Hand-over after the visit to the packing hall.

The customer stacks cartons and bags by hand at the end of its lines. Many arrive lying down and have to be stood up or turned before they go on the pallet, so it needs a six-axis industrial palletizing arm, fixed to the floor between conveyor and pallets. We expect to sell 400 a year. Price matters, but so does service: this is a middle-priced machine.

What it must do:
- Reach 2,000 mm from its upright turning axis to the centre of its wrist.
- Carry 10 kg, gripper included, with the centre of mass up to 100 mm in front of the tool flange and 50 mm off its axis.
- Turn at 130°/s or more on the three main axes and 220°/s on the wrist axes, and swing through at least 300° about the upright axis.
- Place within ±0.2 mm, time after time.
- Weigh no more than 340 kg, for the hall's hoist and raised floor.
- Run two shifts indoors in carton dust and occasional splashes: IP54.

The gripper's air hoses and sensor lead form a bundle up to 45 mm thick. It must not hang outside the forearm or wrist, where it catches on cartons.

If the control fails with a main axis at full speed and full load, the arm itself must halt that axis. It must be back at work within a shift, with small spares only. When power is cut it must hold its load.

What it must fit:
- Floor plates already laid, with four M16 anchors on a 372 mm square.
- Existing grippers, with a 54 mm spigot, seven M5 screws and one 5 mm pin on a 65 mm circle.
- The customer's standard cabinet, which drives six motors at 220 V, 7.15 kW in all.

---

## What 10 kg at two metres asks

I number the axes J1 (upright) to J6 (flange). Reach is 170 mm from J1 to the shoulder, 870 mm of lower arm, and √(930² + 250²) = 963 mm from elbow to wrist centre: 2,003 mm.

The worst case for J2 is the arm stretched out level. With estimated masses, the moments are 25 kg m for the lower arm, 34 for the elbow, 23 for the forearm, 11 for the wrist and 20 for the load. That is 113 × 9.81, about 1,100 N m. One kilogram at the wrist costs 9.81 × 1.83 = 18 N m there, so weight is saved from the elbow outward.

At J5 the load hangs √(210² + 50²) = 216 mm out: 21 N m, or 25 with the wrist's own weight.

## Where the motors go

| Choice | Taken | Alternative, and why it loses |
|---|---|---|
| Forearm drive | at the elbow | At the shoulder, with a rod: takes 21.6 kg × 9.81 × 0.87 m = 184 N m off J2, which can carry it, and adds a rod and its bearings |
| Balancing | none | A spring or gas strut: J2 already gives 1,380 N m against 1,100 |
| Wrist motors | in the forearm | At the elbow, driving through tubes: two tubes and their bearings must share 6.5 mm between liner and reducer bore |
| J6 motor | in the forearm, by belt | Beside the wrist's hole: 25 + 60 mm of motor reaches 85 mm out, past the beams at 78 mm, and its leads must bend with J5 |
| Main links | sand castings | Weldments: three large curved boxes to jig and weld for each of 400 arms |

## Torque, axis by axis

| Axis | Static need, N m | Drive and ratio | Rated at joint, N m |
|---|---|---|---|
| J1 | none | 1.5 kW, 78:24 gears and 36.75 | 680 |
| J2 | 1,100 | 3 kW, 121 | 1,380 |
| J3 | 310 | 1.5 kW, 121 | 690 |
| J4 | 25 | 750 W, 2:1 belt and 50 | 85 |
| J5 | 25 | 200 W, 22:18 belt and 81 (an 80:1 unit with its flexspline held) | 29 |
| J6 | 5 | 200 W, 31.5 in all | 15 |

J2 is 14.3 N m × 121 × 0.8; its reducer is rated at 1,568. J1's need is acceleration: about 200 kg m² stretched, so the 2,000 N m peak gives 10 rad/s² and full speed in 0.26 s. J5 is held to its reducer's rating.

J1 to J3 use cycloidal reducers whose own bearings carry the links. J2's 2,690 N m peak, plus 131 kg × 9.81 × 0.17 m, tilts J1's reducer with 2,900 N m; it allows 3,920. Six ribs under the base deck carry this into the drum, at an estimated 75 MPa. J4 and J5 use strain-wave units.

Every motor has a spring-applied brake, to hold the load without power.

## A hole for the gripper's hoses

A 45 mm bundle sets a 50 mm clear bore through elbow, forearm hub and flange. From the inside out, J4 holds:
- an acetal liner, 50/55 mm
- a 4 mm gap for the wrist motors' leads
- an aluminium guard tube, 63/66 mm
- the reducer's 68 mm bore.

Between the forearm's beams the hoses can bend with J5.

J6 must be hollow too. Its belt drives a cross shaft on the J5 axis, a 20:30 bevel pair, and a 12-tooth pinion on an 84-tooth ring gear with a 50 mm bore. At the 30 N m peak the teeth carry 30 / 0.042 = 714 N. Contact stress is 473 × √(714 / (12 × 12) × 8/7) = 1,130 MPa, against 1,200 for the hardened ring. An eccentric bush sets the mesh. J5 motion turns J6 through the belt, and the controller cancels it.

## Leads through turning joints

Six cables rise through J1 in a tube of 52 mm bore. They are clamped 820 mm apart, so 170° of turn twists them 210° a metre. A 28.5 mm conduit runs up inside the lower arm and bends to about R 93 at the tightest.

The four wrist leads are flat, 3 mm thick, and bonded into a ribbon 42 mm wide. It lies in a coil of 2.25 turns behind the J4 belt, with a steel shield between. The coil gives half a turn each way.

## Catching a runaway

The stops are small parts that yield:
- **J1, ±171°:** a 30 mm steel pin bends at about 33 kN. The moving mass brings ½ × 200 × 2.62² = 690 J, and a motor that still pushes takes 2,000 / 0.243 = 8.2 kN of the pin's force, so the arm halts in 690 / (33 − 8.2) = 28 mm. A 25 mm pin, at 19 kN, would need 64 mm and has 37. With J1 at +35° a notch in the rim lets it be lifted out.
- **J2, 89° back and 139° forward:** a dog flattens the holes in a steel link, which rests against a ridge on the waist. The link's own screw is out of that path. The links are changed through a window in the arm.
- **J3, 152° up and 88° down:** a sleeved M12 screw bends, 11 kN over 15 mm = 165 J.

The J1 pin brakes the arm with up to 33 kN × 243 mm = 8,000 N m. Most of that tilts J2's reducer for an instant. The pin stands on one side only, so J1's reducer also takes most of the 33 kN sideways. The momentary limits of both are to be checked before release.

At J2 and J3 the stops cover the moving mass alone, but a failed control may leave the motor pushing:
- J2's link flattens at about (13 − 7) × 20 × 235 = 28 kN. The motor's 2,690 N m and 1,100 of weight press on it with 3,790 / 0.13 = 29 kN, so its holes have nothing left for the swing.
- At J3 11 kN at 142 mm hold only 1,560 N m against the motor's peak of 1,960 and up to 310 of weight. To halt the swing as well, the stop needs 2,270 / 0.142 = 16 kN plus 160 J / 15 mm = 11 kN. Those 27 kN, 41 mm above the root of the elbow's lug, stress it to about 340 MPa, more than cast aluminium bears.

Before release J2's link, and J3's screw, lug and dog together, must be worked out for these loads. The model still has the weaker J2 and J3 stops.

## Iron inboard, aluminium outboard

| Pieces | Material | Process |
|---|---|---|
| Base, waist, lower arm | ductile iron | sand cast, machined |
| Elbow and forearm with their cast covers, wrist housing | aluminium A356 | sand cast, machined |
| Flat covers, motor plates, belt shield, J2 stops | mild steel S235 | laser cut; the shield's tab bent |
| J1 gears, J6 pinion shaft | 16MnCr5 | turned, hobbed, case-hardened |
| J6 ring gear | 42CrMo4 | turned, hobbed, teeth induction-hardened |
| Tool flange | 42CrMo4 | turned, drilled |
| Cross shaft, trunnion, retainer, J5 mount, cable tube | steel C45 | turned |
| Pulleys, guard tube, seal plate | aluminium 6061-T6 | turned, milled |
| Stop pin | steel S355 | turned, left soft |
| Bore liner | acetal | turned |
| Gaskets and cable seals | NBR | die cut |

At 400 a year patterns pay and die-casting tools of this size do not. Sand casting asks for about 1.5° of draft, 3 mm of stock on most machined faces (up to 6 mm where the stock takes up draft) and openings that hold the cores. Motors, reducers, belts, bearings, bevel gears and connectors are bought.

## Building it, and opening it again

1. The base takes its stop pin, harness seal and terminal plate.
2. The waist gets the J1 reducer on the bench, is lowered on, and is screwed from below; the cable tube follows from there.
3. The J1 motor, J2 reducer, stops and J2 motor go in, then the lower arm.
4. The elbow is built on the bench with its drives and bolted on, then the forearm.
5. The wrist slides between the beams. The J5 reducer enters from one side and the trunnion with the cross shaft from the other.
6. Wrist motors and belts follow, then harness, liner and covers.

The wrist motors and their belts are reached by removing the forearm's side covers. The J4 belt lies behind the belt cover, the lead coil and the shield, so the wrist leads have plugs under the cable cover that let it be changed.

## Verdict on each target

| Target | Verdict |
|---|---|
| Reach 2,000 mm | met, 2,003 |
| 10 kg at 100 / 50 mm | held still: met, J5 is tightest with 25 of 29 N m; in full motion: to be tested |
| 130 and 220°/s | met by motor speed and ratio, slowest 148 and 246; cycles under full load to be tested |
| 300° about J1 | met, 340 |
| ±0.2 mm | to be tested |
| 340 kg | 285 estimated, about 309 added up link by link; to be weighed |
| IP54 | to be tested |
| Two shifts | life of harness and belts to be tested |
| 45 mm bundle inside | met for size, 50 clear; how far it bows out at J5, and its life there, to be tested |
| Runaway halted, back within a shift | missed at J2 and J3 if the motor still pushes; J1 halts in 28 of 37 mm by the sum, its jolt on the reducers of J1 and J2 to be checked; all to be tested |
| Holds load without power | brakes on all six axes; to be tested |
| Floor, gripper | met for size: four 18 mm holes for M16 on a 372 mm square; 54 H7 seat, seven M5 and a 5 H7 hole on a 65 mm circle. What a crash puts on the anchors and raised floor is to be worked out |
| Cabinet | met for voltage and power, 220 V and 3 + 2 × 1.5 + 0.75 + 2 × 0.2 = 7.15 kW; plugs and encoder signals to be agreed |
| Middle price | not costed |

Weak spots that remain:
- The wrist axes have no hard stops. A J4 runaway would tear its lead coil. The brief asks the arm itself to halt only the main axes.
- The J1 stop pin has only 9 mm of travel to spare beyond its 28: after 37 mm its tip has sunk almost to the lower edge of the dog that bends it. If a test crash needs more, the dog must reach lower.
- A J2 runaway to the rear can dent the hose strap on the top cover. The strap is a small spare; the stronger link must halt the arm above the cover itself.
- The lifting eye on the arm's side lies in the last of the J2 stop's travel, so it comes out once the robot is anchored.
- J6's teeth have only 6% in hand at peak torque, with uneven contact and shocks not yet counted. Both must go into the sum before release; if the teeth then fail, the drive's limit of 30 N m must come down.
- The waist is thick between the centre bearing's boss and the J1 motor's seat, where shrinkage may leave voids. The first castings are to be X-rayed there.

design.py (build123d, millimetres) builds the pieces and their assembly, and ends with product, the parts list, where each made piece names the folder of its shop programs. Its other words: bodies: what moves as one, the first standing still; joins: how the copies of a body hold; joints: a tree, each at 0 in the pose drawn; couples: gears, screws, belts and cables; cables: drawn only; order: each copy with the way it comes from, and how far; show: about six seconds of the product at work; stands: false if it is held, hung or bolted down; mounted: what a wall, door or bench holds; carries: the load of its use; yearly: how many are made in a year; spec: the ratings, loads, sizes and flows of such a product; drives: what moves each axis; tools: tool points with their payload; unit: two parts of one bought reducer or screw; tolerances: datums, sizes and fits that matter, by piece. Part 1 of 5:

FILE: design.py
"""Six-axis hollow-wrist arm: 2,000 mm reach, 10 kg payload."""

import functools
import math
from typing import NamedTuple

from build123d import *


CENTRE = [(0, 0)]
CUT = Mode.SUBTRACT
WAYS = {"X": Vector(1, 0, 0), "Y": Vector(0, 1, 0), "Z": Vector(0, 0, 1)}
PITCH = {3: 0.5, 4: 0.7, 5: 0.8, 6: 1.0, 8: 1.25, 10: 1.5, 12: 1.75, 14: 2.0}
HEAD = {3: 5.5, 4: 7, 5: 8.5, 6: 10, 8: 13, 10: 16, 12: 18, 14: 21}  # ISO 4762


# ================================================================ kinds of feature
class Bore(NamedTuple):
    """Round holes, cut from one side, from level top to level floor. Spots are the two other coordinates, in the order x, y, z."""
    side: str
    d: float
    top: float
    floor: float
    spots: list = CENTRE
    kind: str = "mill"  # mill, fit (H7), drill, spot (flat-bottomed drill), ream, tap, or lead (only the chamfer, on a seat that is bored from its other end)
    lead: float = 0  # chamfer at the mouth
    slope: float = 45  # of the chamfer, from the axis
    swing: float = 0  # the holes are turned so far about the x axis


class Slot(NamedTuple):
    """An end mill's width from spot a to spot b."""
    side: str
    d: float
    top: float
    floor: float
    a: tuple
    b: tuple


class Arc(NamedTuple):
    """An end mill's width along a circle of radius r about a spot, anticlockwise from angle a to angle b."""
    side: str
    d: float
    top: float
    floor: float
    at: tuple
    r: float
    a: float
    b: float


class Flat(NamedTuple):
    """A face that is cut back from level top to level floor within bounds (u0, u1, v0, v1)."""
    side: str
    top: float
    floor: float
    bounds: tuple
    pad: bool = False  # it stands between walls


class Turning(NamedTuple):
    """A stepped round piece. Each step is (diameter, level at which it ends), counted up from start."""
    axis: str
    start: float
    outside: list
    inside: list = ()
    chamfer: float = 0.5


class Gear(NamedTuple):
    module: float
    teeth: int
    start: float
    end: float
    shift: float = 0
    backlash: float = 0.06

    @property
    def tip(self):
        return self.module * (self.teeth + 2 + 2 * self.shift)


class Pulley(NamedTuple):
    """HTD 5M teeth, from the open end of the grooves to the flange."""
    teeth: int
    start: float
    end: float

    @property
    def tip(self):
        return round(5 * self.teeth / math.pi - 1.14, 2)


class Servo(NamedTuple):
    frame: float
    flange: float
    pilot: float
    pilot_height: float
    pcd: float
    screw: int
    shaft: float
    shaft_length: float
    key: float
    stator: float
    brake: float
    encoder: float
    encoder_d: float
    socket: float


def point(axis, level, u=0, v=0):
    return Vector({"X": (level, u, v), "Y": (u, level, v), "Z": (u, v, level)}[axis[-1]])


def sign(side):
    return -1 if side[0] == "-" else 1


def way(side):
    return WAYS[side[-1]] * sign(side)


def polar(r, angle, at=(0, 0)):
    return at[0] + r * math.cos(math.radians(angle)), at[1] + r * math.sin(math.radians(angle))


def ring(pcd, count, start=0, at=(0, 0)):
    return [polar(pcd / 2, start + 360 * k / count, at) for k in range(count)]


def grid(du, dv, at=(0, 0)):
    return [(at[0] + a * du / 2, at[1] + b * dv / 2) for a, b in ((1, 1), (-1, 1), (-1, -1), (1, -1))]


def shifted(spots, at):
    return [(u + at[0], v + at[1], *more) for u, v, *more in spots]


def swung(angle, corners):
    """The corners, turned about the origin."""
    return [(*polar(c[1], angle + 90, polar(c[0], angle)), *c[2:]) for c in corners]


def rectangle(u0, u1, v0, v1, r=0):
    return [(u0, v0, r), (u1, v0, r), (u1, v1, r), (u0, v1, r)]


def belt_centres(length, small, large):
    """Centre distance of a 5M belt of that pitch length on two pulleys."""
    free, step = length - 2.5 * (small.teeth + large.teeth), 5 * (large.teeth - small.teeth) / math.pi
    return (free + math.sqrt(free ** 2 - 2 * step ** 2)) / 4


def contour(points, radii):
    """A closed wire through the points, each corner rounded by its radius, or chamfered if that is negative."""
    corners = []
    for k, (p, r) in enumerate(zip(points, radii)):
        back, on = (points[k - 1] - p).normalized(), (points[(k + 1) % len(points)] - p).normalized()
        half = math.radians(back.get_angle(on)) / 2
        run = r / math.tan(half) if r > 0 else -r
        corners.append((p + back * run, p + (back + on).normalized() * (r / math.sin(half) - r) if r > 0 else None, p + on * run))
    edges = []
    for (start, middle, end), (following, _, _) in zip(corners, corners[1:] + corners[:1]):
        if middle is not None:
            edges.append(Edge.make_three_point_arc(start, middle, end))
        elif start != end:
            edges.append(Edge.make_line(start, end))
        if (following - end).length > 1e-6:
            edges.append(Edge.make_line(end, following))
    return Wire(edges)


def outline(axis, level, corners):
    """A sketch square to the axis, from corners (u, v) or (u, v, radius)."""
    return Face(contour([point(axis, level, *c[:2]) for c in corners], [c[2] if len(c) > 2 else 0 for c in corners]))


def wrap(axis, level, circles, inset=0):
    """A sketch drawn taut round circles (u, v, radius), anticlockwise; a negative radius is a hollow bend."""
    circles = [(u, v, r - inset) for u, v, r in circles]
    normals = [math.degrees(math.atan2(b[1] - a[1], b[0] - a[0]) - math.acos((a[2] - b[2]) / math.dist(a[:2], b[:2])))
               for a, b in zip(circles, circles[1:] + circles[:1])]

    def on(circle, angle):
        return point(axis, level, *polar(circle[2], angle, circle))

    edges = []
    for k, c in enumerate(circles):
        start, end = normals[k - 1], normals[k]
        sweep = (end - start) % 360 if c[2] > 0 else -((start - end) % 360)
        edges.append(Edge.make_three_point_arc(on(c, start), on(c, start + sweep / 2), on(c, end)))
        edges.append(Edge.make_line(on(c, end), on(circles[(k + 1) % len(circles)], end)))
    return Face(Wire(edges))


def along_edge(circles, inset, spots):
    """The spots, moved onto the line that runs inset inside a wrap."""
    line = wrap("Z", 0, circles, inset).outer_wire()
    return [(round(p.X, 1), round(p.Y, 1)) for p in (line.closest_points(Vertex(u, v, 0))[0] for u, v in spots)]


# ================================================================ axes
SHOULDER_AHEAD, SHOULDER_HEIGHT = 170, 570
ARM_LENGTH, ELBOW_OFFSET, FOREARM_LENGTH, FLANGE_REACH = 870, 250, 930, 110
ARM_LEAN, FOREARM_RISE, WRIST_BEND = 15, 21, 87  # degrees: back from upright, up from level, down from straight
J2_AT, J3_AT, J4_AT = (-SHOULDER_AHEAD, SHOULDER_HEIGHT), (0, ARM_LENGTH), (0, ELBOW_OFFSET)

# Each link has a frame on its joint: x across, -y forward, z up. The forearm's lies at the wrist centre.
WAIST = Pos(0, 0, 0)
SHOULDER = Pos(0, *J2_AT)
ARM = SHOULDER * Rot(-ARM_LEAN, 0, 0)
ARM_TOP = ARM * Pos(0, *J3_AT)
ELBOW = ARM_TOP * Rot(ARM_LEAN - FOREARM_RISE, 0, 0)
ROLL = ELBOW * Pos(0, 0, ELBOW_OFFSET)
FOREARM = ROLL * Pos(0, -FOREARM_LENGTH, 0)
WRIST = FOREARM * Rot(WRIST_BEND, 0, 0)

STOCK, DRAFT = 3, 1.5  # castings: machining stock, degrees of draft
SHEET, PLATE = 3, 4  # steel covers; those that are tapped M4
SPIGOT_PLAY, PILOT_PLAY = 0.08, 0.04  # under an H7 seat: large and small pilots
DOWEL, DOWEL_HEAD, DOWEL_LAND, DOWEL_WAIST = (8, 18), 7.96, 2, 6.5  # diamond pins beside the large pilots: they leave 0.08 each way along the radius
DOWEL_POSITION = 0.08  # the zone that holds a pin's hole, and the pilot's seat beside it
RING_PLAY = 0.02  # ball bearings are pressed onto their shafts, and slide into G7 seats, so that no press passes the balls
CORD, GROOVE_WIDTH, GROOVE_DEPTH = 2, 2.7, 1.5  # O-rings, squeezed 25%
CORD_CHAMFER = 1.4 * CORD  # for an O-ring that lies in the mouth of a seat
BELT_BACK, TOOTH_DEPTH, TOOTH_R, TIP_R, TIP_SPREAD = 1.7, 2.16, 1.6, 0.5, 2.12  # HTD 5M
# Each joint is zeroed by a pin through two reamed holes (J1, J2, J3, J5) or by a key in two slots (J4, J6), with the lower arm upright, the forearm level and the wrist straight
ZERO_PIN, WRIST_ZERO_PIN, ZERO_KEY = 6, 4, 4

# Servo motors with brake and absolute encoder; the standard faces of the 150, 130, 80 and 60 frames
SERVO_3000 = Servo(150, 14, 130, 6, 165, 10, 28, 58, 8, 135, 45, 42, 92, 10)
SERVO_1500 = Servo(130, 12, 110, 6, 145, 8, 22, 55, 6, 118, 36, 34, 88, 10)
SERVO_750 = Servo(80, 11, 70, 3, 90, 6, 19, 35, 6, 76, 40, 26, 62, 4)
SERVO_200 = Servo(60, 6, 50, 3, 70, 5, 14, 30, 5, 58, 35, 27, 54, 4)
SHAFT_COLLAR = 3  # the shaft's shoulder stands this far past the pilot
PAD_RISE = 2
SEAL_THICKNESS, SEAL_SQUEEZE = 10, 2.5  # rubber discs round the cables, and how much larger they are than their seats


def motor_pad(side, face, m, at=(0, 0)):
    return Flat(side, face + STOCK, face, tuple(c + s * (m.frame / 2 + 3) for c in at for s in (-1, 1)), True)


def motor_mouth(side, face, m, at=(0, 0)):
    """The motor's face is flat, and its O-ring lies in this chamfer."""
    return Bore(side, m.pilot, face, face - sign(side) * m.pilot_height, [at], "lead", CORD_CHAMFER)


# ================================================================ base and J1
FOOT, FOOT_HEIGHT = rectangle(-223, 223, -223, 265, 22), 30
DRUM_D, DRUM_TOP, BASE_WALL, DRUM_BLEND = 443, 184, 8, 10
NECK, NECK_TOP = rectangle(-110, 110, 150, 300), 164
TERMINAL_FACE, BOX_TOP = 378, 174
TERMINAL_BOX = rectangle(-172, 172, 276, TERMINAL_FACE + 5.8, 12)
TERMINAL_WINDOW = rectangle(-140, 140, 28, 146, 12)
BOX_ROOM = rectangle(-160, 160, 288, 362, 8)
J1_DECK, DECK_WEB, DECK_UNDER, DECK_BOSS_D = 120, 10, 100, 196
# Six ribs run from the drum into a ring round the carrier's screws, and the deck thickens toward that ring. The arm's 2,900 N m of tilt stress them to 75 MPa
BASE_RIBS, RIB, RIB_FOOT, RIB_BLEND, RIB_RING, DECK_HAUNCH_D = range(0, 360, 60), 10, 72, 30, (174, 198), 290
CARRIER_D, TUBE_D = 176, 60
# It is a slip fit in the floor of a trough, and a washer keeps its collar down. With J1 at +35 degrees a notch in the waist's rim stands over both,
# and after a crash the pin is lifted out there by its tapped hole. It bends at about 33 kN: less the 8 of a motor that still pushes, that halts 690 J in 28 mm
STOP_AT, STOP_D, STOP_TROUGH, STOP_MOUTH, STOP_DEPTH, STOP_TOP = (0, 243), 30, rectangle(-60, 60, 222, 264, 12), 130, 40, 185
STOP_SLEEVE = (STOP_D - 1, 35, 16)  # stretched over the pin
STOP_COLLAR_D, STOP_COLLAR, STOP_PLAY, STOP_KEEPER_AT, KEEPER_WASHER = 37, 4, 0.08, (STOP_AT[0] + 23.5, STOP_AT[1]), (5.3, 15, 1.2)
STOP_PIN = Turning("Z", STOP_MOUTH - STOP_DEPTH, [(STOP_D - STOP_PLAY, STOP_MOUTH - STOP_COLLAR), (STOP_COLLAR_D, STOP_MOUTH), (STOP_D - STOP_PLAY, STOP_TOP)], chamfer=0.8)
STOP_PIN_TAP = Bore("+Z", 8, STOP_TOP, STOP_TOP - 14, kind="tap")
J1_ZERO = [polar(206, -20)]
ANCHORS = grid(372, 372)
CARRIER_SPOTS, CARRIER_DOWEL = ring(142, 9, 90), [polar(71, -90)]
TUBE_SPOTS = ring(78, 4, 45)
# Six cables pass from the terminal box through a clamp and a rubber disc in the drum's wall, round a loop under the deck, and up the J1 tube to a clamp on the waist.
# The 820 mm between the clamps twist 210 degrees a metre at the ends of the range. Diameter, and x and y in the tube
RISERS = [(16, -14, 5), (12, 6, 0), (10, -1, 19), (6, 15, 14), (12, -7, -16), (6, 14, -14)]
HARNESS_AT, HARNESS_SEAT_D, HARNESS_SEAT = (0, 45), 68, 223
HARNESS_HOLES = [(d, -x, HARNESS_AT[1] - y) for d, x, y in RISERS]
HARNESS_LOOP = (-140, -120, 105)  # its side, front and back
CLAMP_D, CLAMP_THICKNESS, CLAMP_HOLES = 62, 14, 90
# Grease goes in above the centre gear, and out under the carrier, by a hose to a plug in the drum
OUTLET_AT, HOSE_D, HOSE_HEIGHT, NIPPLE_LENGTH, NIPPLE_GRIP = polar(71, -10), 8, 45, 18, 12
TERMINAL_SPOTS = [(u, v) for u in (-150, -50, 50, 150) for v in (17, 157)]

DECK_DRAINS = Bore("+Z", 8, J1_DECK, J1_DECK - DECK_WEB - 1, ring(300, 6, 30), "drill")
BASE_SOLE = Flat("-Z", -STOCK, 0, (-226, 226, -226, 390))
DECK_FACE = Bore("-Z", 168, DECK_UNDER - STOCK, DECK_UNDER)
ANCHOR_HOLES = Bore("-Z", 18, 0, FOOT_HEIGHT + 1, ANCHORS, "drill")  # for M16 anchors
FLOOR_DOWELS = Bore("-Z", 12, 0, 16, [(-135, -203), (135, -203)], "ream")
CARRIER_HOLES = Bore("-Z", 13.5, DECK_UNDER, J1_DECK + 5, CARRIER_SPOTS, "drill")
TUBE_TAPS = Bore("-Z", 5, DECK_UNDER, DECK_UNDER + 12, TUBE_SPOTS, "tap")
TUBE_MOUTH = Bore("-Z", TUBE_D, DECK_UNDER, DECK_UNDER + 5, lead=1.5, slope=30)  # leads the O-ring in
DECK_OUTLET = Bore("-Z", 6.8, DECK_UNDER, J1_DECK + 5, [OUTLET_AT], "drill")
DECK_OUTLET_TAP = Bore("-Z", 8, DECK_UNDER, DECK_UNDER + 12, [OUTLET_AT], "tap")
DRUM_OUTLET = Bore("+X", 8, 220, 198, [(OUTLET_AT[1], HOSE_HEIGHT)], "tap")
ANCHOR_SEATS = Bore("+Z", 32, FOOT_HEIGHT + 1, FOOT_HEIGHT - 1, ANCHORS, "spot")
CARRIER_SEAT = Bore("+Z", CARRIER_D, J1_DECK + 5, J1_DECK, kind="fit", lead=1)
TUBE_SEAT = Bore("+Z", TUBE_D, J1_DECK, DECK_UNDER - STOCK - 1, kind="fit")
DECK_DOWEL = Bore("+Z", 8, J1_DECK, J1_DECK - 10, CARRIER_DOWEL, "ream")
STOP_KEEPER_SEAT = Bore("+Z", KEEPER_WASHER[1] + 2, STOP_MOUTH + 2, STOP_MOUTH, [STOP_KEEPER_AT])
STOP_COLLAR_SEAT = Bore("+Z", STOP_COLLAR_D + 0.5, STOP_MOUTH + 2, STOP_MOUTH - STOP_COLLAR, [STOP_AT])
STOP_SEAT = Bore("+Z", STOP_D, STOP_COLLAR_SEAT.floor, STOP_PIN.start - 0.5, [STOP_AT], "ream")
STOP_KEEPER_TAP = Bore("+Z", 5, STOP_MOUTH, STOP_MOUTH - 13, [STOP_KEEPER_AT], "tap")
BASE_ZERO = Bore("+Z", ZERO_PIN, DRUM_TOP, DRUM_TOP - 12, J1_ZERO, "ream")
BASE_BACK = Flat("+Y", TERMINAL_FACE + 6, TERMINAL_FACE, (-176, 176, -4, 178))
TERMINAL_TAPS = Bore("+Y", 5, TERMINAL_FACE, TERMINAL_FACE - 9, TERMINAL_SPOTS, "tap")
BASE_EARTH = Bore("+Y", 6, 310, 298, [(122, 60)], "tap")
BASE_CLAMP_TAPS = Bore("+Y", 6, HARNESS_SEAT + 8, HARNESS_SEAT - 5, ring(CLAMP_HOLES, 2, 0, HARNESS_AT), "tap")
BASE_CUTS = [[BASE_SOLE, DECK_FACE, TUBE_MOUTH, ANCHOR_HOLES, FLOOR_DOWELS, CARRIER_HOLES, TUBE_TAPS, DECK_OUTLET, DECK_OUTLET_TAP],
             [ANCHOR_SEATS, CARRIER_SEAT, TUBE_SEAT, DECK_DOWEL, STOP_KEEPER_SEAT, STOP_COLLAR_SEAT, STOP_SEAT, STOP_KEEPER_TAP, BASE_ZERO],
             [BASE_BACK, TERMINAL_TAPS, BASE_EARTH, BASE_CLAMP_TAPS, DRUM_OUTLET, DECK_DRAINS]]

# Terminal plate, with size 16B rectangular connectors for power and for signals, and a hatch for the encoder battery
GASKET, GASKET_GAP = 2, 1.6
TERMINAL_PLATE = rectangle(-160, 160, 7, 167, 8)
PLATE_IN = TERMINAL_FACE + GASKET_GAP
PLATE_OUT = PLATE_IN + PLATE
SOCKETS, SOCKET_CUTOUT, SOCKET_HOLES, SOCKET_HEIGHT, SOCKET_DEPTH = [(68, 112), (-68, 112)], (86, 35), (103, 32), 29, 14
HATCH, HATCH_WINDOW, HATCH_SPOTS = rectangle(-112, 112, 26, 88, 6), rectangle(-98, 98, 36, 78, 6), [(u, v) for u in (-105, 0, 105) for v in (31, 83)]
HATCH_IN = PLATE_OUT + GASKET_GAP
HATCH_OUT = HATCH_IN + SHEET
BOARD_AT, BOARD_SIZE, BOARD_HOLES, BOARD_THICKNESS, STANDOFF = (-55, 57), (70, 36), (62, 28), 1.6, 8
HOLDER_AT, HOLDER_SIZE, HOLDER_HOLES = (50, 57), (58, 30, 20), [(-34, 0), (34, 0)]
CELL, CELL_HEIGHT = (26.2, 50), 15.5  # IEC size C
EARTH_AT, CELL_PLUG, BACKUP_PLUG, BOARD_DEPTH = (0, 112), (24, 0), (-24, 0), STANDOFF - SHEET + BOARD_THICKNESS
SOCKET_TAPS = Bore("+Y", 4, PLATE_OUT, PLATE_IN - 2, [s for at in SOCKETS for s in grid(*SOCKET_HOLES, at)], "tap")
HATCH_TAPS = Bore("+Y", 4, PLATE_OUT, PLATE_IN - 2, HATCH_SPOTS, "tap")
EARTH_TAP = Bore("+Y", 6, PLATE_OUT, PLATE_IN - 2.5, [EARTH_AT], "tap")
STANDOFF_HOLES = Bore("+Y", 4.2, HATCH_OUT, HATCH_IN - 1, grid(*BOARD_HOLES, BOARD_AT) + shifted(HOLDER_HOLES, HOLDER_AT), "drill")
STANDOFF_TAP = Bore("+Z", 3, STANDOFF, STANDOFF - 4, kind="tap")  # blind, so that no hole passes the hatch's gasket by

# Hollow cycloidal reducer with its centre gear
J1_SEAT, J1_PILOT, J1_FLANGE = 184, 199, 22
J1_RATIO, J1_CASE_SPOTS = 36.75, ring(230, 12, 15)
CENTRE_GEAR, J1_PINION = Gear(2, 78, 218, 236), Gear(2, 24, 217, 237)
J1_MOTOR_AT, J1_MOTOR_FACE = (CENTRE_GEAR.module * (CENTRE_GEAR.teeth + J1_PINION.teeth) / 2, 0), 280
GEAR_SPOTS, GEAR_WEB, GEAR_ROOF = ring(98, 6), 229, 240
J1_BEARING, J1_SEAL = (70, 90, 10), (TUBE_D, 75, 8)  # 6814; lip seal
J1_CARRIER = Turning("Z", J1_DECK, [(CARRIER_D - SPIGOT_PLAY, 160), (186, 180), (CARRIER_D, 196)], [(66, 175.9), (84.1, 196)])
J1_CASE = Turning("Z", 134, [(J1_PILOT, J1_SEAT - J1_FLANGE), (250, J1_SEAT), (J1_PILOT - SPIGOT_PLAY, 198)], [(176.1, 159.9), (186.1, 180.1), (176.1, 198)])
J1_INPUT = Turning("Z", 176, [(84, 204), (112, CENTRE_GEAR.start), (76 - PILOT_PLAY, GEAR_ROOF), (J1_BEARING[0], GEAR_ROOF + J1_BEARING[2])], [(64, GEAR_ROOF + J1_BEARING[2])])
CARRIER_TAPS = Bore("-Z", 12, J1_DECK, J1_DECK + 23, CARRIER_SPOTS, "tap")
INPUT_TAPS = Bore("+Z", 6, CENTRE_GEAR.start, 203, GEAR_SPOTS, "tap")
CENTRE_GEAR_BLANK = Turning("Z", CENTRE_GEAR.start, [(CENTRE_GEAR.tip, CENTRE_GEAR.end)], [(76, GEAR_WEB), (114, CENTRE_GEAR.end)])
GEAR_HOLES = Bore("+Z", 6.6, GEAR_WEB, CENTRE_GEAR.start - 1, GEAR_SPOTS, "drill")
PINION_TOP, PINION_FLOOR = J1_MOTOR_FACE - SERVO_1500.pilot_height - SHAFT_COLLAR, J1_MOTOR_FACE - SERVO_1500.shaft_length - 0.5
J1_PINION_BLANK = Turning("Z", J1_PINION.start, [(J1_PINION.tip, J1_PINION.end), (38, PINION_TOP)], [(31, PINION_FLOOR), (SERVO_1500.shaft, PINION_TOP)])
SHAFT_WASHER = (6.4, 29, 2.5)
TUBE_TOP, TUBE_GROOVE = 276, 109
CABLE_TUBE = Turning("Z", DECK_UNDER - 6, [(92, DECK_UNDER), (TUBE_D - 0.04, TUBE_TOP)], [(52, TUBE_TOP)], 1)
TUBE_HOLES = Bore("-Z", 5.5, CABLE_TUBE.start, DECK_UNDER + 1, TUBE_SPOTS, "drill")

# ================================================================ waist and J2
RIM_D, RIM_UNDER, RIM_TOP, WAIST_FLOOR = 520, 187, 212, 202
TUB_R, TUB_TOP, WAIST_WALL = 220, 325, 8
SKIRT = [(212, 14), (220, 4), (240, -3)]  # the blend into the rim: heights, and how far it stands out from the tower
RING_R, RING_SIDE = 150, -136
# Sections of the tower: height, the crease's x and y, the front's y at x = 0, 110 and 190, and the side's x. They are widest at x = 0, where the mould parts
# The side flares only below the reach of the arm, which leans back past it to the end of its stop's travel
TOWER = [(206, -110, -190, -220, -190, -110, -220), (270, -114, -203, -231, -199, -115, -196), (330, -120, -226, -251, -214, -126, -154),
         (390, -127, -257, -276, -234, -140, -132), (450, -133, -288, -299, -256, -156, -135), (510, -136, -308, -315, -273, -168, -136)]
TOWER_CROWN, CROWN_R = (0, 25, 48, 68, 86), (150, 153)  # further sections, in degrees up the J2 ring; their radius at the crease and at x = 0
TOWER_BACK = [(300, TUB_TOP), (78, TUB_TOP, 30), (-13, 521, 200), (-23, 722, 145), (-175, 722), (-175, 800), (300, 800)]  # at the parting
TOWER_EDGE = [(-82, 800), (30, 486, 760), (186, TUB_TOP, 60), (300, TUB_TOP), (300, 800)]  # the hood's edge, seen from the front: one sweep from the crown to the tub
# An inner wall and a rear web close the tower into a box, which runs from the J2 ring down onto the J1 gear case. Its core is held through three windows.
# At the 2,690 N m peak of J2 the iron bears 35 MPa, and 50 with the peak of J1 as well; 1,000 N m bend the tower 0.1 mrad, or twist it 0.3
INNER_WALL = (-66, -58)
TOWER_BOX = [(-340, 200), (98, 200), (98, 800), (-340, 800)]
TOWER_BOX_ROOM = [(-340, 200), (88, 200), (88, TUB_TOP - 10, 8), (70, TUB_TOP - 10, 10), (-25, 518, 190), (-34, 706, 126), (-340, 706)]
TOWER_WINDOWS, TOWER_WINDOW_D = [(-152, 300), (-30, 345), (-150, 400)], 64
CROWN_RIB, CROWN_RIB_EDGE = rectangle(-250, -110, 684, 692), -40  # it stiffens the hood, and the vises grip its edge
SIDE_FACE = -260
SIDE_BOX = [(176, 237, 23), (186, TUB_TOP - 13, 14), (-6, TUB_TOP - 24, 25), (-58, 230, 16)]
SIDE_WINDOW, SIDE_ROOM_END = rectangle(112, 172, 236, 300, 20), -110  # behind the tower's web
CONDUIT_X, CONDUIT_D = -231, 28.5  # corrugated conduit NW 23
CONDUIT_NOTCH = rectangle(SIDE_FACE - 10, CONDUIT_X + 17, 250, 304, 8)
SADDLE_HOLES, SADDLE_SIZE, SADDLE_SHEET = 50, (62, 16), 2  # two-hole clamps on the conduit
WAIST_SADDLE_AT, WAIST_SADDLE_PAD = (12, 270), rectangle(-3, 27, 236, TUB_TOP)
J1_DOG, DOG_FOOT = rectangle(-22, 22, -257, -228, 4), 171
ZERO_LUG = rectangle(-186, -128, 700, 765, 10)
GEAR_CASE_D, GEAR_ROOM_D, GEAR_CASE_TOP, GEAR_BOSS_TOP = 190, 170, 250, 268
J2_SEAT, J2_PILOT, J2_FLANGE, J2_OUTPUT_FACE, J2_OUTPUT_D, J2_MOTOR_FACE = -140, 204, 20, -185, 180, -55
J2_CASE_SPOTS = ring(226, 12, 15)
TOP_SPOTS = [(-236, 186), (-236, 126), *(polar(TUB_R - 11, a) for a in (38, 70, 105))]
SIDE_SPOTS = along_edge(SIDE_BOX, 7, [(170, 215), (45, 215), (-62, 224), (-20, 318), (95, 322), (200, 262)])
# Slung folded, by two eyes and a third that is screwed into the zero lug for transport, no M10 eye carries over 135 kg of the 170 that it may at 45 degrees
EYE_SPOTS, TRANSPORT_EYE_AT = [(s * 203, 12) for s in (-1, 1)], (-117.5, -146)
J2_ZERO = (0, 175)  # from the J2 axis
# Inside the arm's shroud two steel links lie heel to heel against a ridge that is cast on the J2 ring. A dog meets one 1 degree past each end of the range,
# and flattens its four holes, which halts the stretched arm above the top cover if the motor no longer pushes. The ridge takes the force, and the screw only keeps the link in place.
# The links are seen and changed through a window in the shroud
J2_STOP_AT, J2_STOP_HEEL, J2_STOP_TIP, J2_RIDGE_HALF = 300, 35, 61, 32  # the ridge's middle, and angles from there, in degrees
J2_STOP_R, J2_STOP_WIDTH, J2_STOP_PLATE, J2_STOP_HEEL_R, J2_RIDGE_RADII = 130, 13, 20, 10, (124, 136)
J2_CRUSH_HOLES = Bore("+X", 7, J2_STOP_PLATE / 2, -J2_STOP_PLATE / 2 - 1, [polar(J2_STOP_R, J2_STOP_TIP - 3 - 5.3 * k) for k in range(4)], "drill")
J2_STOP_HOLE = J2_CRUSH_HOLES._replace(d=6.6, spots=[polar(J2_STOP_R, J2_STOP_HEEL)])
J2_DOG_AT, J2_DOG_HALF, J2_DOG_R = 95, 5, 125

FLOOR_DRAINS = Bore("+Z", 8, RIM_TOP, DOG_FOOT - 1, [polar(186, a) for a in (40, 88, 132, -32, -62)], "drill")  # each with a drip spout
CASE_FACE = Bore("-Z", 270, J1_SEAT - STOCK, J1_SEAT)
CASE_SEAT = Bore("-Z", J1_PILOT, J1_SEAT, 200, kind="fit", lead=1)
J1_BEARING_SEAT = Bore("-Z", J1_BEARING[1] + RING_PLAY, GEAR_ROOF, GEAR_ROOF + J1_BEARING[2] + 0.3, kind="fit", lead=0.5)  # deeper than the ring, so that the case screws can't pinch it
J1_SEAL_SEAT = Bore("-Z", J1_SEAL[1], J1_BEARING_SEAT.floor, J1_BEARING_SEAT.floor + J1_SEAL[2] + 2, kind="fit", lead=0.5)
TUBE_WAY = Bore("-Z", TUBE_D + 4, J1_SEAL_SEAT.floor, J1_MOTOR_FACE + STOCK + 1)
J1_CASE_TAPS = Bore("-Z", 10, J1_SEAT, J1_SEAT + 20.5, J1_CASE_SPOTS, "tap")
WAIST_J1_ZERO = Bore("-Z", ZERO_PIN, RIM_UNDER + 1, RIM_TOP + 1, J1_ZERO, "ream")
J1_MOTOR_PAD = motor_pad("+Z", J1_MOTOR_FACE, SERVO_1500, J1_MOTOR_AT)
J1_MOTOR_SEAT = Bore("+Z", SERVO_1500.pilot, J1_MOTOR_FACE, J1_MOTOR_FACE - SERVO_1500.pilot_height - 1, [J1_MOTOR_AT], "fit", CORD_CHAMFER)
PINION_POCKET = Bore("+Z", 58, J1_MOTOR_SEAT.floor, 213, [J1_MOTOR_AT])
J1_MOTOR_TAPS = Bore("+Z", 8, J1_MOTOR_FACE, J1_MOTOR_FACE - 15, ring(SERVO_1500.pcd, 4, 45, J1_MOTOR_AT), "tap")
J1_GREASE = Bore("+Z", 8, GEAR_CASE_TOP, GEAR_ROOF - 3, [(0, 70), (-35, 61)], "tap")
WAIST_CLAMP_TAPS = Bore("+Z", 6, TUBE_TOP + 8, TUBE_TOP - 5, ring(CLAMP_HOLES, 2, 90), "tap")
TOP_SEATS = Bore("+Z", 22, TUB_TOP + 6, TUB_TOP + 2, TOP_SPOTS, "spot")
TOP_TAPS = Bore("+Z", 5, TOP_SEATS.floor, TOP_SEATS.floor - 10, TOP_SPOTS, "tap")
EYE_SEAT = Bore("+Z", 32, TUB_TOP + 9, TUB_TOP + 5, EYE_SPOTS, "spot")
EYE_TAP = Bore("+Z", 10, EYE_SEAT.floor, EYE_SEAT.floor - 20, EYE_SPOTS, "tap")
TRANSPORT_SEAT = ZERO_LUG[2][1] - STOCK  # in the lug's drafted top, a flat for the eye's collar
TRANSPORT_FLAT = Slot("-X", 20, RING_SIDE + 3, -101, *[(TRANSPORT_EYE_AT[1] + s * 14, TRANSPORT_SEAT + 10) for s in (-1, 1)])
TRANSPORT_TAP = Bore("+Z", 10, ZERO_LUG[2][1] + 1, TRANSPORT_SEAT - 20, [TRANSPORT_EYE_AT], "tap")
RIM_NOTCH = Bore("-Z", 70, RIM_UNDER, RIM_TOP + 14, [polar(258, 55)])
TOWER_DRAIN = Bore("-Z", 8, WAIST_FLOOR, RIM_TOP + 1, [polar(186, 190)], "drill")
J2_FACE = Bore("-X", 246, J2_SEAT - STOCK, J2_SEAT, [J2_AT])
J2_RING_FACE = Arc("-X", 2 * J2_STOP_HEEL_R, J2_FACE.top, J2_SEAT, J2_AT, J2_STOP_R, J2_STOP_AT + J2_STOP_HEEL, J2_STOP_AT - J2_STOP_HEEL + 360)
J2_STOP_SEATS = [J2_RING_FACE._replace(top=J2_SEAT - J2_STOP_PLATE, a=a, b=a + 8) for a in (J2_RING_FACE.a, J2_RING_FACE.b - 8)]
J2_STOP_TAPS = Bore("-X", 6, J2_SEAT, J2_SEAT + 12, [polar(J2_STOP_R, J2_STOP_AT + s * J2_STOP_HEEL, J2_AT) for s in (1, -1)], "tap")
J2_CASE_SEAT = Bore("-X", J2_PILOT, J2_SEAT, J2_SEAT + 20, [J2_AT], "fit", 1)
J2_MOTOR_SEAT = Bore("-X", SERVO_3000.pilot, J2_MOTOR_FACE - 18, J2_MOTOR_FACE + STOCK + 1, [J2_AT], "fit")
J2_CASE_TAPS = Bore("-X", 10, J2_SEAT, J2_SEAT + 22.5, shifted(J2_CASE_SPOTS, J2_AT), "tap")
WAIST_J2_ZERO = Bore("-X", ZERO_PIN, RING_SIDE + 3, -101, shifted([J2_ZERO], J2_AT), "ream")
SIDE_TAPS = Bore("-X", 5, SIDE_FACE, SIDE_FACE + 11, SIDE_SPOTS, "tap")
WAIST_SADDLE_TAPS = Bore("-X", 5, CONDUIT_X + CONDUIT_D / 2, CONDUIT_X + CONDUIT_D / 2 + 10, ring(SADDLE_HOLES, 2, 90, WAIST_SADDLE_AT), "tap")
J2_MOTOR_PAD = motor_pad("+X", J2_MOTOR_FACE, SERVO_3000, J2_AT)
J2_MOTOR_MOUTH = motor_mouth("+X", J2_MOTOR_FACE, SERVO_3000, J2_AT)
J2_MOTOR_TAPS = Bore("+X", 10, J2_MOTOR_FACE, J2_MOTOR_FACE - 19, ring(SERVO_3000.pcd, 4, 45, J2_AT), "tap")
J2_GREASE = Bore("+X", 8, J2_MOTOR_FACE - PAD_RISE, J2_MOTOR_SEAT.top - 2, ring(174, 4, 0, J2_AT), "tap")
WAIST_CUTS = [[CASE_FACE, CASE_SEAT, J1_BEARING_SEAT, J1_SEAL_SEAT, TUBE_WAY, RIM_NOTCH, J1_CASE_TAPS, TOWER_DRAIN, WAIST_J1_ZERO],
              [J1_MOTOR_PAD, J1_MOTOR_SEAT, PINION_POCKET, J1_MOTOR_TAPS, J1_GREASE, TOP_SEATS, TOP_TAPS, EYE_SEAT, EYE_TAP],
              [TRANSPORT_FLAT, *J2_STOP_SEATS, J2_RING_FACE, J2_FACE, J2_CASE_SEAT, J2_MOTOR_SEAT, J2_CASE_TAPS, J2_STOP_TAPS, WAIST_J2_ZERO],
              [J2_MOTOR_PAD, J2_MOTOR_MOUTH, J2_MOTOR_TAPS],
              [FLOOR_DRAINS, J2_GREASE, SIDE_TAPS, WAIST_SADDLE_TAPS, WAIST_CLAMP_TAPS, TRANSPORT_TAP]]

SIDE_GLAND_AT, SIDE_PORT_AT, SIDE_PORT_D = (172, 293), (70, 287), 22
TOP_COVER_LEVEL = TOP_SEATS.floor
TOP_COVER = [(SIDE_FACE, 200, 6), (SIDE_FACE, 112, 6), (197, 112, 6), (135, 186, 150), (0, 232, 200), (-110, 200, 60)]
STRAP_AT, STRAP_SPAN, STRAP_FOOT, STRAP_WIDTH, STRAP_HEIGHT, STRAP_SLOPE, STRAP_SHEET = (-138, 158), 64, 18, 32, 17, 25, 2  # its legs rise at STRAP_SLOPE degrees
STRAP_HEEL = STRAP_SPAN / 2 + (STRAP_HEIGHT - STRAP_SHEET) / math.tan(math.radians(STRAP_SLOPE))
STRAP_SPOTS = shifted([(s * (STRAP_HEEL + STRAP_FOOT / 2 + 1), 0) for s in (-1, 1)], STRAP_AT)
STRAP_TAPS = Bore("+Z", 4, TOP_COVER_LEVEL + PLATE, TOP_COVER_LEVEL - 2, STRAP_SPOTS, "tap")

# ================================================================ lower arm and J3
ARM_PARTING, ARM_WALL, ARM_EDGE = -159, 6, (14, 5)
ARM_SIDE = [(0, 0, RING_R), (640, -10, -488), (-30, 325, 243), (0, 520, 203), (335, 835, -217), (0, ARM_LENGTH, 117), (-293, 530, -300), (-295, 372, -300)]
ARM_FRONT = [(-140, -160), (-140, 170, 600), (-153, 470, 900), (-115, 760, 400), (-115, 1000), (-175, 1000), (-179, 845, 500), (-248, 500, 1100), (-207, -160)]
LOWER_MOUTH, LOWER_FLOOR = [(0, 0, 122), (84, 205, 42)], -205
ARM_ROOM_ENDS = [(-200, 75), (260, 75), (260, 790), (15, 790), (-26, 745), (-200, 745)]
UPPER_MOUTH, UPPER_FLOOR = [(0, ARM_LENGTH, 96), (52, 728, 26)], -161
SHROUD_D, SHROUD_FLOOR = 278, -194
SHROUD_WINDOW, SHROUD_WINDOW_AT, SHROUD_WINDOW_FLOOR = rectangle(120, 170, -37, 37), 335, -180  # over one J2 stop with the arm 11 degrees forward, over the other at 81 back
J3_DOG_AT, J3_DOG_HALF, J3_DOG_RADII, J3_DOG_FACE, J3_DOG_ROOT = 254, 8.5, (114, 149), -82, -136  # its two faces are radial, and the arm is solid under it
CLAMP_PADS, CLAMP_PAD, CLAMP_PAD_FACE = [(70, 624), (108, 313)], (52, 18), -243
ARM_SADDLE_FACE, ARM_SADDLE_AT, ARM_SADDLE_WALL = -184, (82, 222), -142  # in the lower mouth
J3_SEAT, J3_PILOT, J3_FLANGE, J3_OUTPUT_FACE, J3_OUTPUT_D, J3_MOTOR_FACE = -80, 190, 22, -141, 160, 12
J3_CASE_SPOTS = ring(206, 16, 11.25)
J3_ZERO = polar(120, 236)
J2_CLUSTERS = [s for a in (90, 210, 330) for s in (polar(77, a - 17.5), polar(77, a), polar(77, a + 17.5), polar(55, a))]
J3_ROWS = [polar(55, a + b) for a in (0, 180) for b in (-32, 0, 32)]
J2_DOWEL, J3_DOWEL, J2_VENT, J3_VENT = [polar(74, 30)], [polar(55, 270)], [polar(76, 260)], [polar(66, 110)]

J2_OUTPUT_SEAT = Bore("+X", J2_OUTPUT_D, J2_OUTPUT_FACE + 5, J2_OUTPUT_FACE, kind="fit", lead=1)
J3_OUTPUT_SEAT = Bore("+X", J3_OUTPUT_D, J3_OUTPUT_FACE + 5, J3_OUTPUT_FACE, [J3_AT], "fit", 1)
J2_ARM_DOWEL = Bore("+X", 8, J2_OUTPUT_FACE, J2_OUTPUT_FACE - 10, J2_DOWEL, "ream")
J3_ARM_DOWEL = Bore("+X", 8, J3_OUTPUT_FACE, J3_OUTPUT_FACE - 10, shifted(J3_DOWEL, J3_AT), "ream")
ARM_ZEROS = [Bore("+X", ZERO_PIN, face, face - 10, [place], "ream") for face, place in ((J2_SEAT, J2_ZERO), (-115, shifted([J3_ZERO], J3_AT)[0]))]
J2_SCREW_SEATS = Bore("-X", 20, LOWER_FLOOR - 1, LOWER_FLOOR + 1, J2_CLUSTERS, "spot")
J3_SCREW_SEATS = Bore("-X", 24, UPPER_FLOOR - 1, UPPER_FLOOR + 1, shifted(J3_ROWS, J3_AT), "spot")
J2_ARM_HOLES = Bore("-X", 13.5, J2_SCREW_SEATS.floor, J2_OUTPUT_FACE + 4, J2_CLUSTERS, "drill")
J3_ARM_HOLES = Bore("-X", 15.5, J3_SCREW_SEATS.floor, J3_OUTPUT_FACE + 4, J3_SCREW_SEATS.spots, "drill")
J2_VENT_TAP = Bore("-X", 8, LOWER_FLOOR, J2_OUTPUT_FACE + 6, J2_VENT, "tap")
J3_VENT_TAP = Bore("-X", 8, UPPER_FLOOR, J3_OUTPUT_FACE + 6, shifted(J3_VENT, J3_AT), "tap")
CLAMP_TAPS = Bore("-X", 6, CLAMP_PAD_FACE, CLAMP_PAD_FACE + 15, [(y + dy, z) for y, z in CLAMP_PADS for dy in (-17, 17)], "tap")
ARM_SADDLE_TAPS = Bore("-X", 5, ARM_SADDLE_FACE, ARM_SADDLE_FACE + 10, ring(SADDLE_HOLES, 2, 0, ARM_SADDLE_AT), "tap")
FIXTURE_HOLES = Bore("+X", 7, -114, UPPER_FLOOR, [(54, 190), (104, 190), (36, 742), (66, 734)], "drill")  # in the back wall; the casting is screwed down by them
ARM_CUTS = [[J2_OUTPUT_SEAT, J3_OUTPUT_SEAT, J2_ARM_DOWEL, J3_ARM_DOWEL, *ARM_ZEROS],
            [J2_SCREW_SEATS, J3_SCREW_SEATS],
            [FIXTURE_HOLES, J2_ARM_HOLES, J3_ARM_HOLES, J2_VENT_TAP, J3_VENT_TAP, CLAMP_TAPS, ARM_SADDLE_TAPS]]


class Cycloid(NamedTuple):
    """A solid two-stage cycloidal reducer along x; its output looks toward -x."""
    seat: float
    pilot: float
    pilot_length: float
    flange_d: float
    flange: float
    nose: float
    case_spots: list
    case_hole: float
    output_d: float
    output_face: float
    taps: Bore
    dowel: list
    vent: list
    motor: Servo
    motor_face: float
    ratio: float = 121


J2_REDUCER = Cycloid(J2_SEAT, J2_PILOT, 18, 244, J2_FLANGE, 36, J2_CASE_SPOTS, 11, J2_OUTPUT_D, J2_OUTPUT_FACE,
                     Bore("-X", 12, J2_OUTPUT_FACE, J2_OUTPUT_FACE + 24, J2_CLUSTERS, "tap"), J2_DOWEL, J2_VENT, SERVO_3000, J2_MOTOR_FACE)
J3_REDUCER = Cycloid(J3_SEAT, J3_PILOT, 12, 222, J3_FLANGE, 48, J3_CASE_SPOTS, 9, J3_OUTPUT_D, J3_OUTPUT_FACE,
                     Bore("-X", 14, J3_OUTPUT_FACE, J3_OUTPUT_FACE + 25, J3_ROWS, "tap"), J3_DOWEL, J3_VENT, SERVO_1500, J3_MOTOR_FACE)
CENTRE_RING, VENT_RING = 26, 10  # O-rings that keep the grease from the hub screws' holes
INPUT_GRIP = 45  # length of the input gear under its screw

# ================================================================ elbow and J4
BARREL_R, COLUMN_X, ELBOW_WALL = 115, (-56, 46), 7  # barrel, column and head are widest at x = 0, where the mould parts
COLUMN = [(-352, 164), (-352, 250), (-172, 250), (-152, 132, 40), (-60, 96), (20, 0), (-84, -76), (-222, 66, 300)]
COLUMN_ROOM = [(-296, 146, 8), (-290, 230), (-182, 230), (-160, 124, 20), (-78, 88, 5), (-122, 20, 80), (-122, -22, 4), (-217, 72, 200)]
HEAD_FRONT, HEAD_BACK, J4_SEAT, J4_WEB = -358, -150, -322, -300
# Sections of the head about the J4 axis: y, x from and to, z from and to, fullness
HEAD_ROWS = [(HEAD_FRONT - STOCK, -102, 102, -102, 102, 2), (-330, -103, 102, -102, 101, 2.05), (-290, -110, 101, -103, 100, 2.35),
             (-245, -114, 100, -106, 100, 2.8), (-195, -114, 100, -109, 101, 3), (HEAD_BACK - 2, -112, 100, -110, 100, 3)]
DOME_FACE, DOME_LAND = -118, 10
DOME_RIM = [(-228, 223, 53), (-196, 217, 42), (-202, 295, 48), (-235, 290, 48)]
DOME_SPOTS = along_edge(DOME_RIM, DOME_LAND / 2, [(-214, 342), (-281, 287), (-281, 240), (-239, 172), (-168, 330)])
SPOUT_AT, SPOUT_TILT, DOME_WALL, DOME_FLANGE = (-139, 141), 34, 4.5, 5

# Sections of the cable cover from its spout up: distance, x from and to, across from and to, fullness, and the x at which it is widest
DOME_ROWS = [(0, -196, -125, -36, 36, 2, -160), (14, -193, -124, -36, 37, 2, -156), (30, -190, -119, -37, 39, 2, -148), (62, -186, -96, -46, 46, 2.1, -126), (97, -184, -66, -59, 54, 2.3, -115),
             (132, -182, -60, -61, 63, 2.4, -113), (165, -175, -67, -50, 66, 2.4, -113), (190, -161, -81, -33, 57, 2.3, -114), (205, -143, -99, -12, 40, 2.1, -115), (211, -127, -109, 6, 22, 2, -117)]
SPOUT_MOUTH = Pos(0, *SPOUT_AT) * Rot(SPOUT_TILT, 0, 0)
# The conduit locks into an M32 fitting, which is screwed to a bulkhead inside the spout, on a flat rubber seal. It leans outward, into the conduit's bow
BULKHEAD, BULKHEAD_WALL, BULKHEAD_HOLE = SPOUT_MOUTH * Pos(-152, 0, 34) * Rot(0, 26, 0), 5, 33
FITTING_THREAD, FITTING_D, FITTING_LENGTH, FITTING_NOSE, CONDUIT_END = 32, 38, 30, 14, -8
CONDUIT_SEAL = (FITTING_THREAD + 0.5, 40, GASKET)
J4_PULLEY, J4_MOTOR_PULLEY, J4_BELT, J4_BELT_WIDTH = Pulley(72, -182, -196), Pulley(36, -182, -196), 575, 12
J4_MOTOR_X, J4_MOTOR_FACE, MOTOR_PLATE = belt_centres(J4_BELT, J4_MOTOR_PULLEY, J4_PULLEY), -213, 6
J4_MOTOR_AT = (J4_MOTOR_X, ELBOW_OFFSET)
BELT_CASE, BELT_CASE_FRONT = [(*J4_AT, 92), (*J4_MOTOR_AT, 58)], J4_MOTOR_FACE + MOTOR_PLATE
BELT_COVER_DEPTH, COVER_WALL, COVER_SEAT, COVER_INSET, SCALLOP_D = 40, 5, 8, 5.5, 12  # the belt cover is as deep as the wrist leads' coil needs
BELT_COVER_SPOTS = along_edge(BELT_CASE, COVER_INSET, [(-78, 295), (-78, 205), (20, 340), (20, 160), (125, 312), (125, 188), (205, 250)])
# The J4 motor's plate slides on a milled face to tension the belt, and an O-ring in the plate seals round the hole for the pulley
J4_PLATE, J4_PLATE_SPOTS, SLOT_PLAY, J4_PLATE_RING = [(0, 0, 57), *[(u, v, 10) for u, v in grid(42, 100, (-11, 0))]], grid(36, 100, (-10, 0)), 2.5, 76
J4_MOTOR_TAPS, WRIST_MOTOR_TAPS = [Bore("+Z", m.screw, MOTOR_PLATE, -2, ring(m.pcd, 4, 45), "tap") for m in (SERVO_750, SERVO_200)]
# The arm's dog meets a sleeved M12 screw on a round lug of the elbow just past each end of the range. The screw bends: 11 kN over 15 mm take the 160 J
# of forearm, load and rotor at full speed
BUFFER_D, BUFFER_HEIGHT, BUFFER_SEAT, BUFFER_R, BUFFER_LUG_D = 28, 32, 20, 142, 30
BUFFER_HALF = J3_DOG_HALF + math.degrees(math.asin(BUFFER_D / 2 / BUFFER_R))  # from the middle of the dog to that of a buffer that it touches
BUFFER_SPOTS = [polar(BUFFER_R, J3_DOG_AT + BUFFER_HALF + 152 - 360), polar(BUFFER_R, J3_DOG_AT - BUFFER_HALF - 88)]
ELBOW_BOSSES, BOSS_D = [((-108, -47), -70), ((-156, 61), -63)], 16  # place and face
COLUMN_SWELL, J3_ZERO_LUG = ((-208, 118), 56, 5), (-68, -46)  # place, diameter and height; from and to
# A steel sheet on four lugs parts the belt from the wrist leads, which pass it by a notch
SHIELD_FACE, SHIELD_SHEET, SHIELD_INSET, SHIELD_LUG = -174, 2, 12.5, 12
SHIELD_NOTCH = [(*polar(r, angle, J4_AT), 5) for r, angle in ((69, 165), (69, 111), (100, 102), (120, 138), (100, 174))]  # its sides flare toward the rim
SHIELD_SPOTS = along_edge(BELT_CASE, 18, [(-60, 208), (72, 310), (72, 190), (205, 250)])
# The wrist leads are flat. A power lead has six cores of 0.5 mm2 in a row (U, V, W, earth and the brake pair), a signal lead three screened pairs of 0.14 mm2 (5 V, RS-485 and battery)
FLAT_LEAD, POWER_WIDTH, SIGNAL_WIDTH = 3, 12, 9
LEAD_WIDTHS = [POWER_WIDTH, SIGNAL_WIDTH] * 2  # those of J6, then those of J5
# Behind the shield the four are bonded edge to edge into one ribbon, which lies in a coil of 2.25 turns. It is tied to a tab of the shield and to the end of the guard tube, which turns with the forearm and winds it.
# Its 750 mm lie between the 706 of the coil wound tight and the 773 of the coil run out, half a turn each way
COIL_FRONT, COIL_R, COIL_TURNS = -163.5, 72, 2.25
TAB_R, TAB_WIDTH, TAB_RELIEF, TIE_WIDTH, TIE_THICKNESS, TIE_HOLE = COIL_R + FLAT_LEAD / 2, 14, 2, 3.6, 1, 5
COIL_BACK = COIL_FRONT + sum(LEAD_WIDTHS)
LANES = [COIL_BACK - sum(LEAD_WIDTHS[:k]) - width / 2 for k, width in enumerate(LEAD_WIDTHS)]
# Past the ties the leads part and lie still. They curve forward on edge, fanned out a little, and none more tightly than six of its widths
EDGE_BEND, LEAD_FAN = 82, 1.15  # the radius of the ribbon's middle; the leads' pitch over that in the coil
TIE_HOLE_AT = COIL_FRONT - 1.6
TAB_TIE_HOLE = Bore("+Z", TIE_HOLE, ELBOW_OFFSET + TAB_R + SHIELD_SHEET, ELBOW_OFFSET + TAB_R - 1, [(0, TIE_HOLE_AT)], "drill")
LEAD_PORT_AT, LEAD_PORT_FACE = (-262, 192), 98
BUSH_LEADS = [(9, 6, -2), (6, 0, 7), (6, -8, -5), (5, -1, -10)]  # J3 and J4, power and signal: diameter, and place in the bush
J4_CASE_SPOTS, J4_OUTPUT_SPOTS, J4_DOWEL, J4_INPUT_SPOTS = ring(164, 12, 15), ring(108, 8, 22.5), [polar(58, 270)], ring(76.5, 6)
J4_OUTPUT_FACE, J4_INPUT_END, J4_RATIO = -360, -225, 50

J3_FACE = Bore("-X", 229, J3_SEAT - STOCK, J3_SEAT)
J3_CASE_SEAT = Bore("-X", J3_PILOT, J3_SEAT, J3_SEAT + 14, kind="fit", lead=1)
J3_MOTOR_SEAT = Bore("-X", SERVO_1500.pilot, J3_MOTOR_FACE - 16, J3_MOTOR_FACE + STOCK + 1, kind="fit")
J3_CASE_TAPS = Bore("-X", 8, J3_SEAT, J3_SEAT + 20, J3_CASE_SPOTS, "tap")
ELBOW_J3_ZERO = Bore("-X", ZERO_PIN, J3_ZERO_LUG[0], J3_ZERO_LUG[1] + 1, [J3_ZERO], "ream")
BUFFER_FACES = Bore("-X", 70, J3_FACE.top, J3_SEAT, BUFFER_SPOTS)  # they take in the root of the rear lug, over which the dog passes
BUFFER_TAPS = Bore("-X", 12, J3_SEAT, J3_SEAT + 22.7, BUFFER_SPOTS, "tap")
ACCESSORY_TAPS = [Bore("-X", 6, face, face + 9, [at], "tap") for at, face in ELBOW_BOSSES]
DOME_FLAT = Flat("-X", DOME_FACE - STOCK, DOME_FACE, (-292, -146, 160, 352))
DOME_TAPS = Bore("-X", 4, DOME_FACE, DOME_FACE + 8.5, DOME_SPOTS, "tap")
J3_MOTOR_PAD = motor_pad("+X", J3_MOTOR_FACE, SERVO_1500)
J3_MOTOR_MOUTH = motor_mouth("+X", J3_MOTOR_FACE, SERVO_1500)
J3_MOTOR_TAPS = Bore("+X", 8, J3_MOTOR_FACE, J3_MOTOR_FACE - 16, ring(SERVO_1500.pcd, 4, 45), "tap")
LEAD_PORT = Bore("+X", 32, LEAD_PORT_FACE, LEAD_PORT_FACE - 42, [LEAD_PORT_AT])
HEAD_FACE = Bore("-Y", 210, HEAD_FRONT - STOCK, HEAD_FRONT, [J4_AT])
J4_RECESS = Bore("-Y", 180, HEAD_FRONT, J4_SEAT, [J4_AT], lead=1)
J4_CASE_SEAT = Bore("-Y", 140, J4_SEAT, J4_WEB + 1, [J4_AT], "fit", 1)
J4_CASE_TAPS = Bore("-Y", 5, J4_SEAT, J4_SEAT + 12, shifted(J4_CASE_SPOTS, J4_AT), "tap")
ELBOW_FIXTURE = Bore("-Y", 5.5, J4_SEAT, J4_WEB + 1, ring(149, 6, 0, J4_AT), "drill")  # under the reducer's flange; the casting is screwed down by them
J4_ZERO = [(0, 97), (0, 106)]
ELBOW_J4_ZERO = Slot("-Y", ZERO_KEY, HEAD_FRONT, HEAD_FRONT + 5, *shifted(J4_ZERO, J4_AT))
J4_PLATE_FLAT = Flat("-Y", BELT_CASE_FRONT - 2 * STOCK, BELT_CASE_FRONT, (104.5, 212, 170, 330))
J4_PLATE_TAPS = Bore("-Y", 6, BELT_CASE_FRONT, BELT_CASE_FRONT + 12, shifted(J4_PLATE_SPOTS, J4_MOTOR_AT), "tap")
J4_PULLEY_WAY = Bore("+Y", 64, BELT_CASE_FRONT + ELBOW_WALL, BELT_CASE_FRONT - 1, [J4_MOTOR_AT])
HEAD_BACK_FLAT = Flat("+Y", HEAD_BACK + STOCK, HEAD_BACK, (-96, 212, 154, 346))
BELT_COVER_TAPS = Bore("+Y", 4, HEAD_BACK, HEAD_BACK - 10, BELT_COVER_SPOTS, "tap")
SHIELD_TAPS = Bore("+Y", 4, SHIELD_FACE, SHIELD_FACE - 8, SHIELD_SPOTS, "tap")
J3_GREASE = Bore("+X", 8, J3_MOTOR_FACE - PAD_RISE, J3_MOTOR_SEAT.top - 2, ring(168, 4), "tap")
ELBOW_CUTS = [[J3_FACE, J3_CASE_SEAT, J3_MOTOR_SEAT, J3_CASE_TAPS, BUFFER_FACES, BUFFER_TAPS, ELBOW_J3_ZERO, *ACCESSORY_TAPS],
              [J3_MOTOR_PAD, J3_MOTOR_MOUTH, J3_MOTOR_TAPS, LEAD_PORT],
              [HEAD_FACE, J4_RECESS, J4_CASE_SEAT, ELBOW_J4_ZERO, ELBOW_FIXTURE, J4_CASE_TAPS],
              [J4_PLATE_FLAT, J4_PLATE_TAPS],
              [HEAD_BACK_FLAT, J4_PULLEY_WAY, BELT_COVER_TAPS, SHIELD_TAPS],
              [DOME_FLAT, DOME_TAPS],
              [J3_GREASE]]
DOME_SOLE = Flat("+X", DOME_FACE + STOCK, DOME_FACE, (-296, -96, 120, 356))
DOME_HOLES = Bore("+X", 4.5, DOME_FACE, DOME_FACE - DOME_FLANGE - 1, DOME_SPOTS, "drill")

# Large-bore strain-wave reducer (its hollow shaft lies inside a 75 x 100 wave bearing), its pulleys, and the tubes through it
J4_BORE, J4_SHAFT, WAVE_D = 68, 85, 100
GUARD_D, GUARD_BORE, GUARD_FLANGE, LINER_D, LINER_BORE = 66, 63, 88, 55, 50
J4_CASE = Turning("Y", -342, [(176, J4_SEAT), (J4_CASE_SEAT.d - SPIGOT_PLAY, -268)], [(150.1, -329.9), (120.1, -284.9), (J4_SHAFT + 0.1, -268)])
J4_OUTPUT = Turning("Y", J4_OUTPUT_FACE, [(150, -330), (120, -285)], [(GUARD_FLANGE, J4_OUTPUT_FACE + 2), (J4_BORE, -328), (WAVE_D + 0.1, -285)])
J4_INPUT = Turning("Y", -327, [(J4_SHAFT, -305), (WAVE_D, -286), (J4_SHAFT - PILOT_PLAY, J4_INPUT_END)], [(J4_BORE, J4_INPUT_END)])
J4_OUTPUT_TAPS = Bore("-Y", 8, J4_OUTPUT_FACE, J4_OUTPUT_FACE + 15, J4_OUTPUT_SPOTS, "tap")
J4_INPUT_TAPS = Bore("+Y", 4, J4_INPUT_END, J4_INPUT_END - 10, J4_INPUT_SPOTS, "tap")
BELT_GUIDE = (J4_BORE, 119, 2)  # a ring that is the large pulley's second flange
J4_PULLEY_BLANK = Turning("Y", J4_INPUT_END - 3, [(94, J4_PULLEY.end - 2), (BELT_GUIDE[1], J4_PULLEY.end), (J4_PULLEY.tip, J4_PULLEY.start)], [(J4_SHAFT, J4_INPUT_END), (J4_BORE, J4_PULLEY.start)])
J4_PULLEY_HOLES = Bore("+Y", 4.5, J4_PULLEY.start, J4_INPUT_END - 4, J4_INPUT_SPOTS, "drill")
J4_MOTOR_PULLEY_BLANK = Turning("Y", J4_MOTOR_FACE + 6, [(35, J4_PULLEY.end - 2), (61, J4_PULLEY.end), (J4_MOTOR_PULLEY.tip, J4_PULLEY.start)], [(SERVO_750.shaft, J4_PULLEY.start)], 0.3)
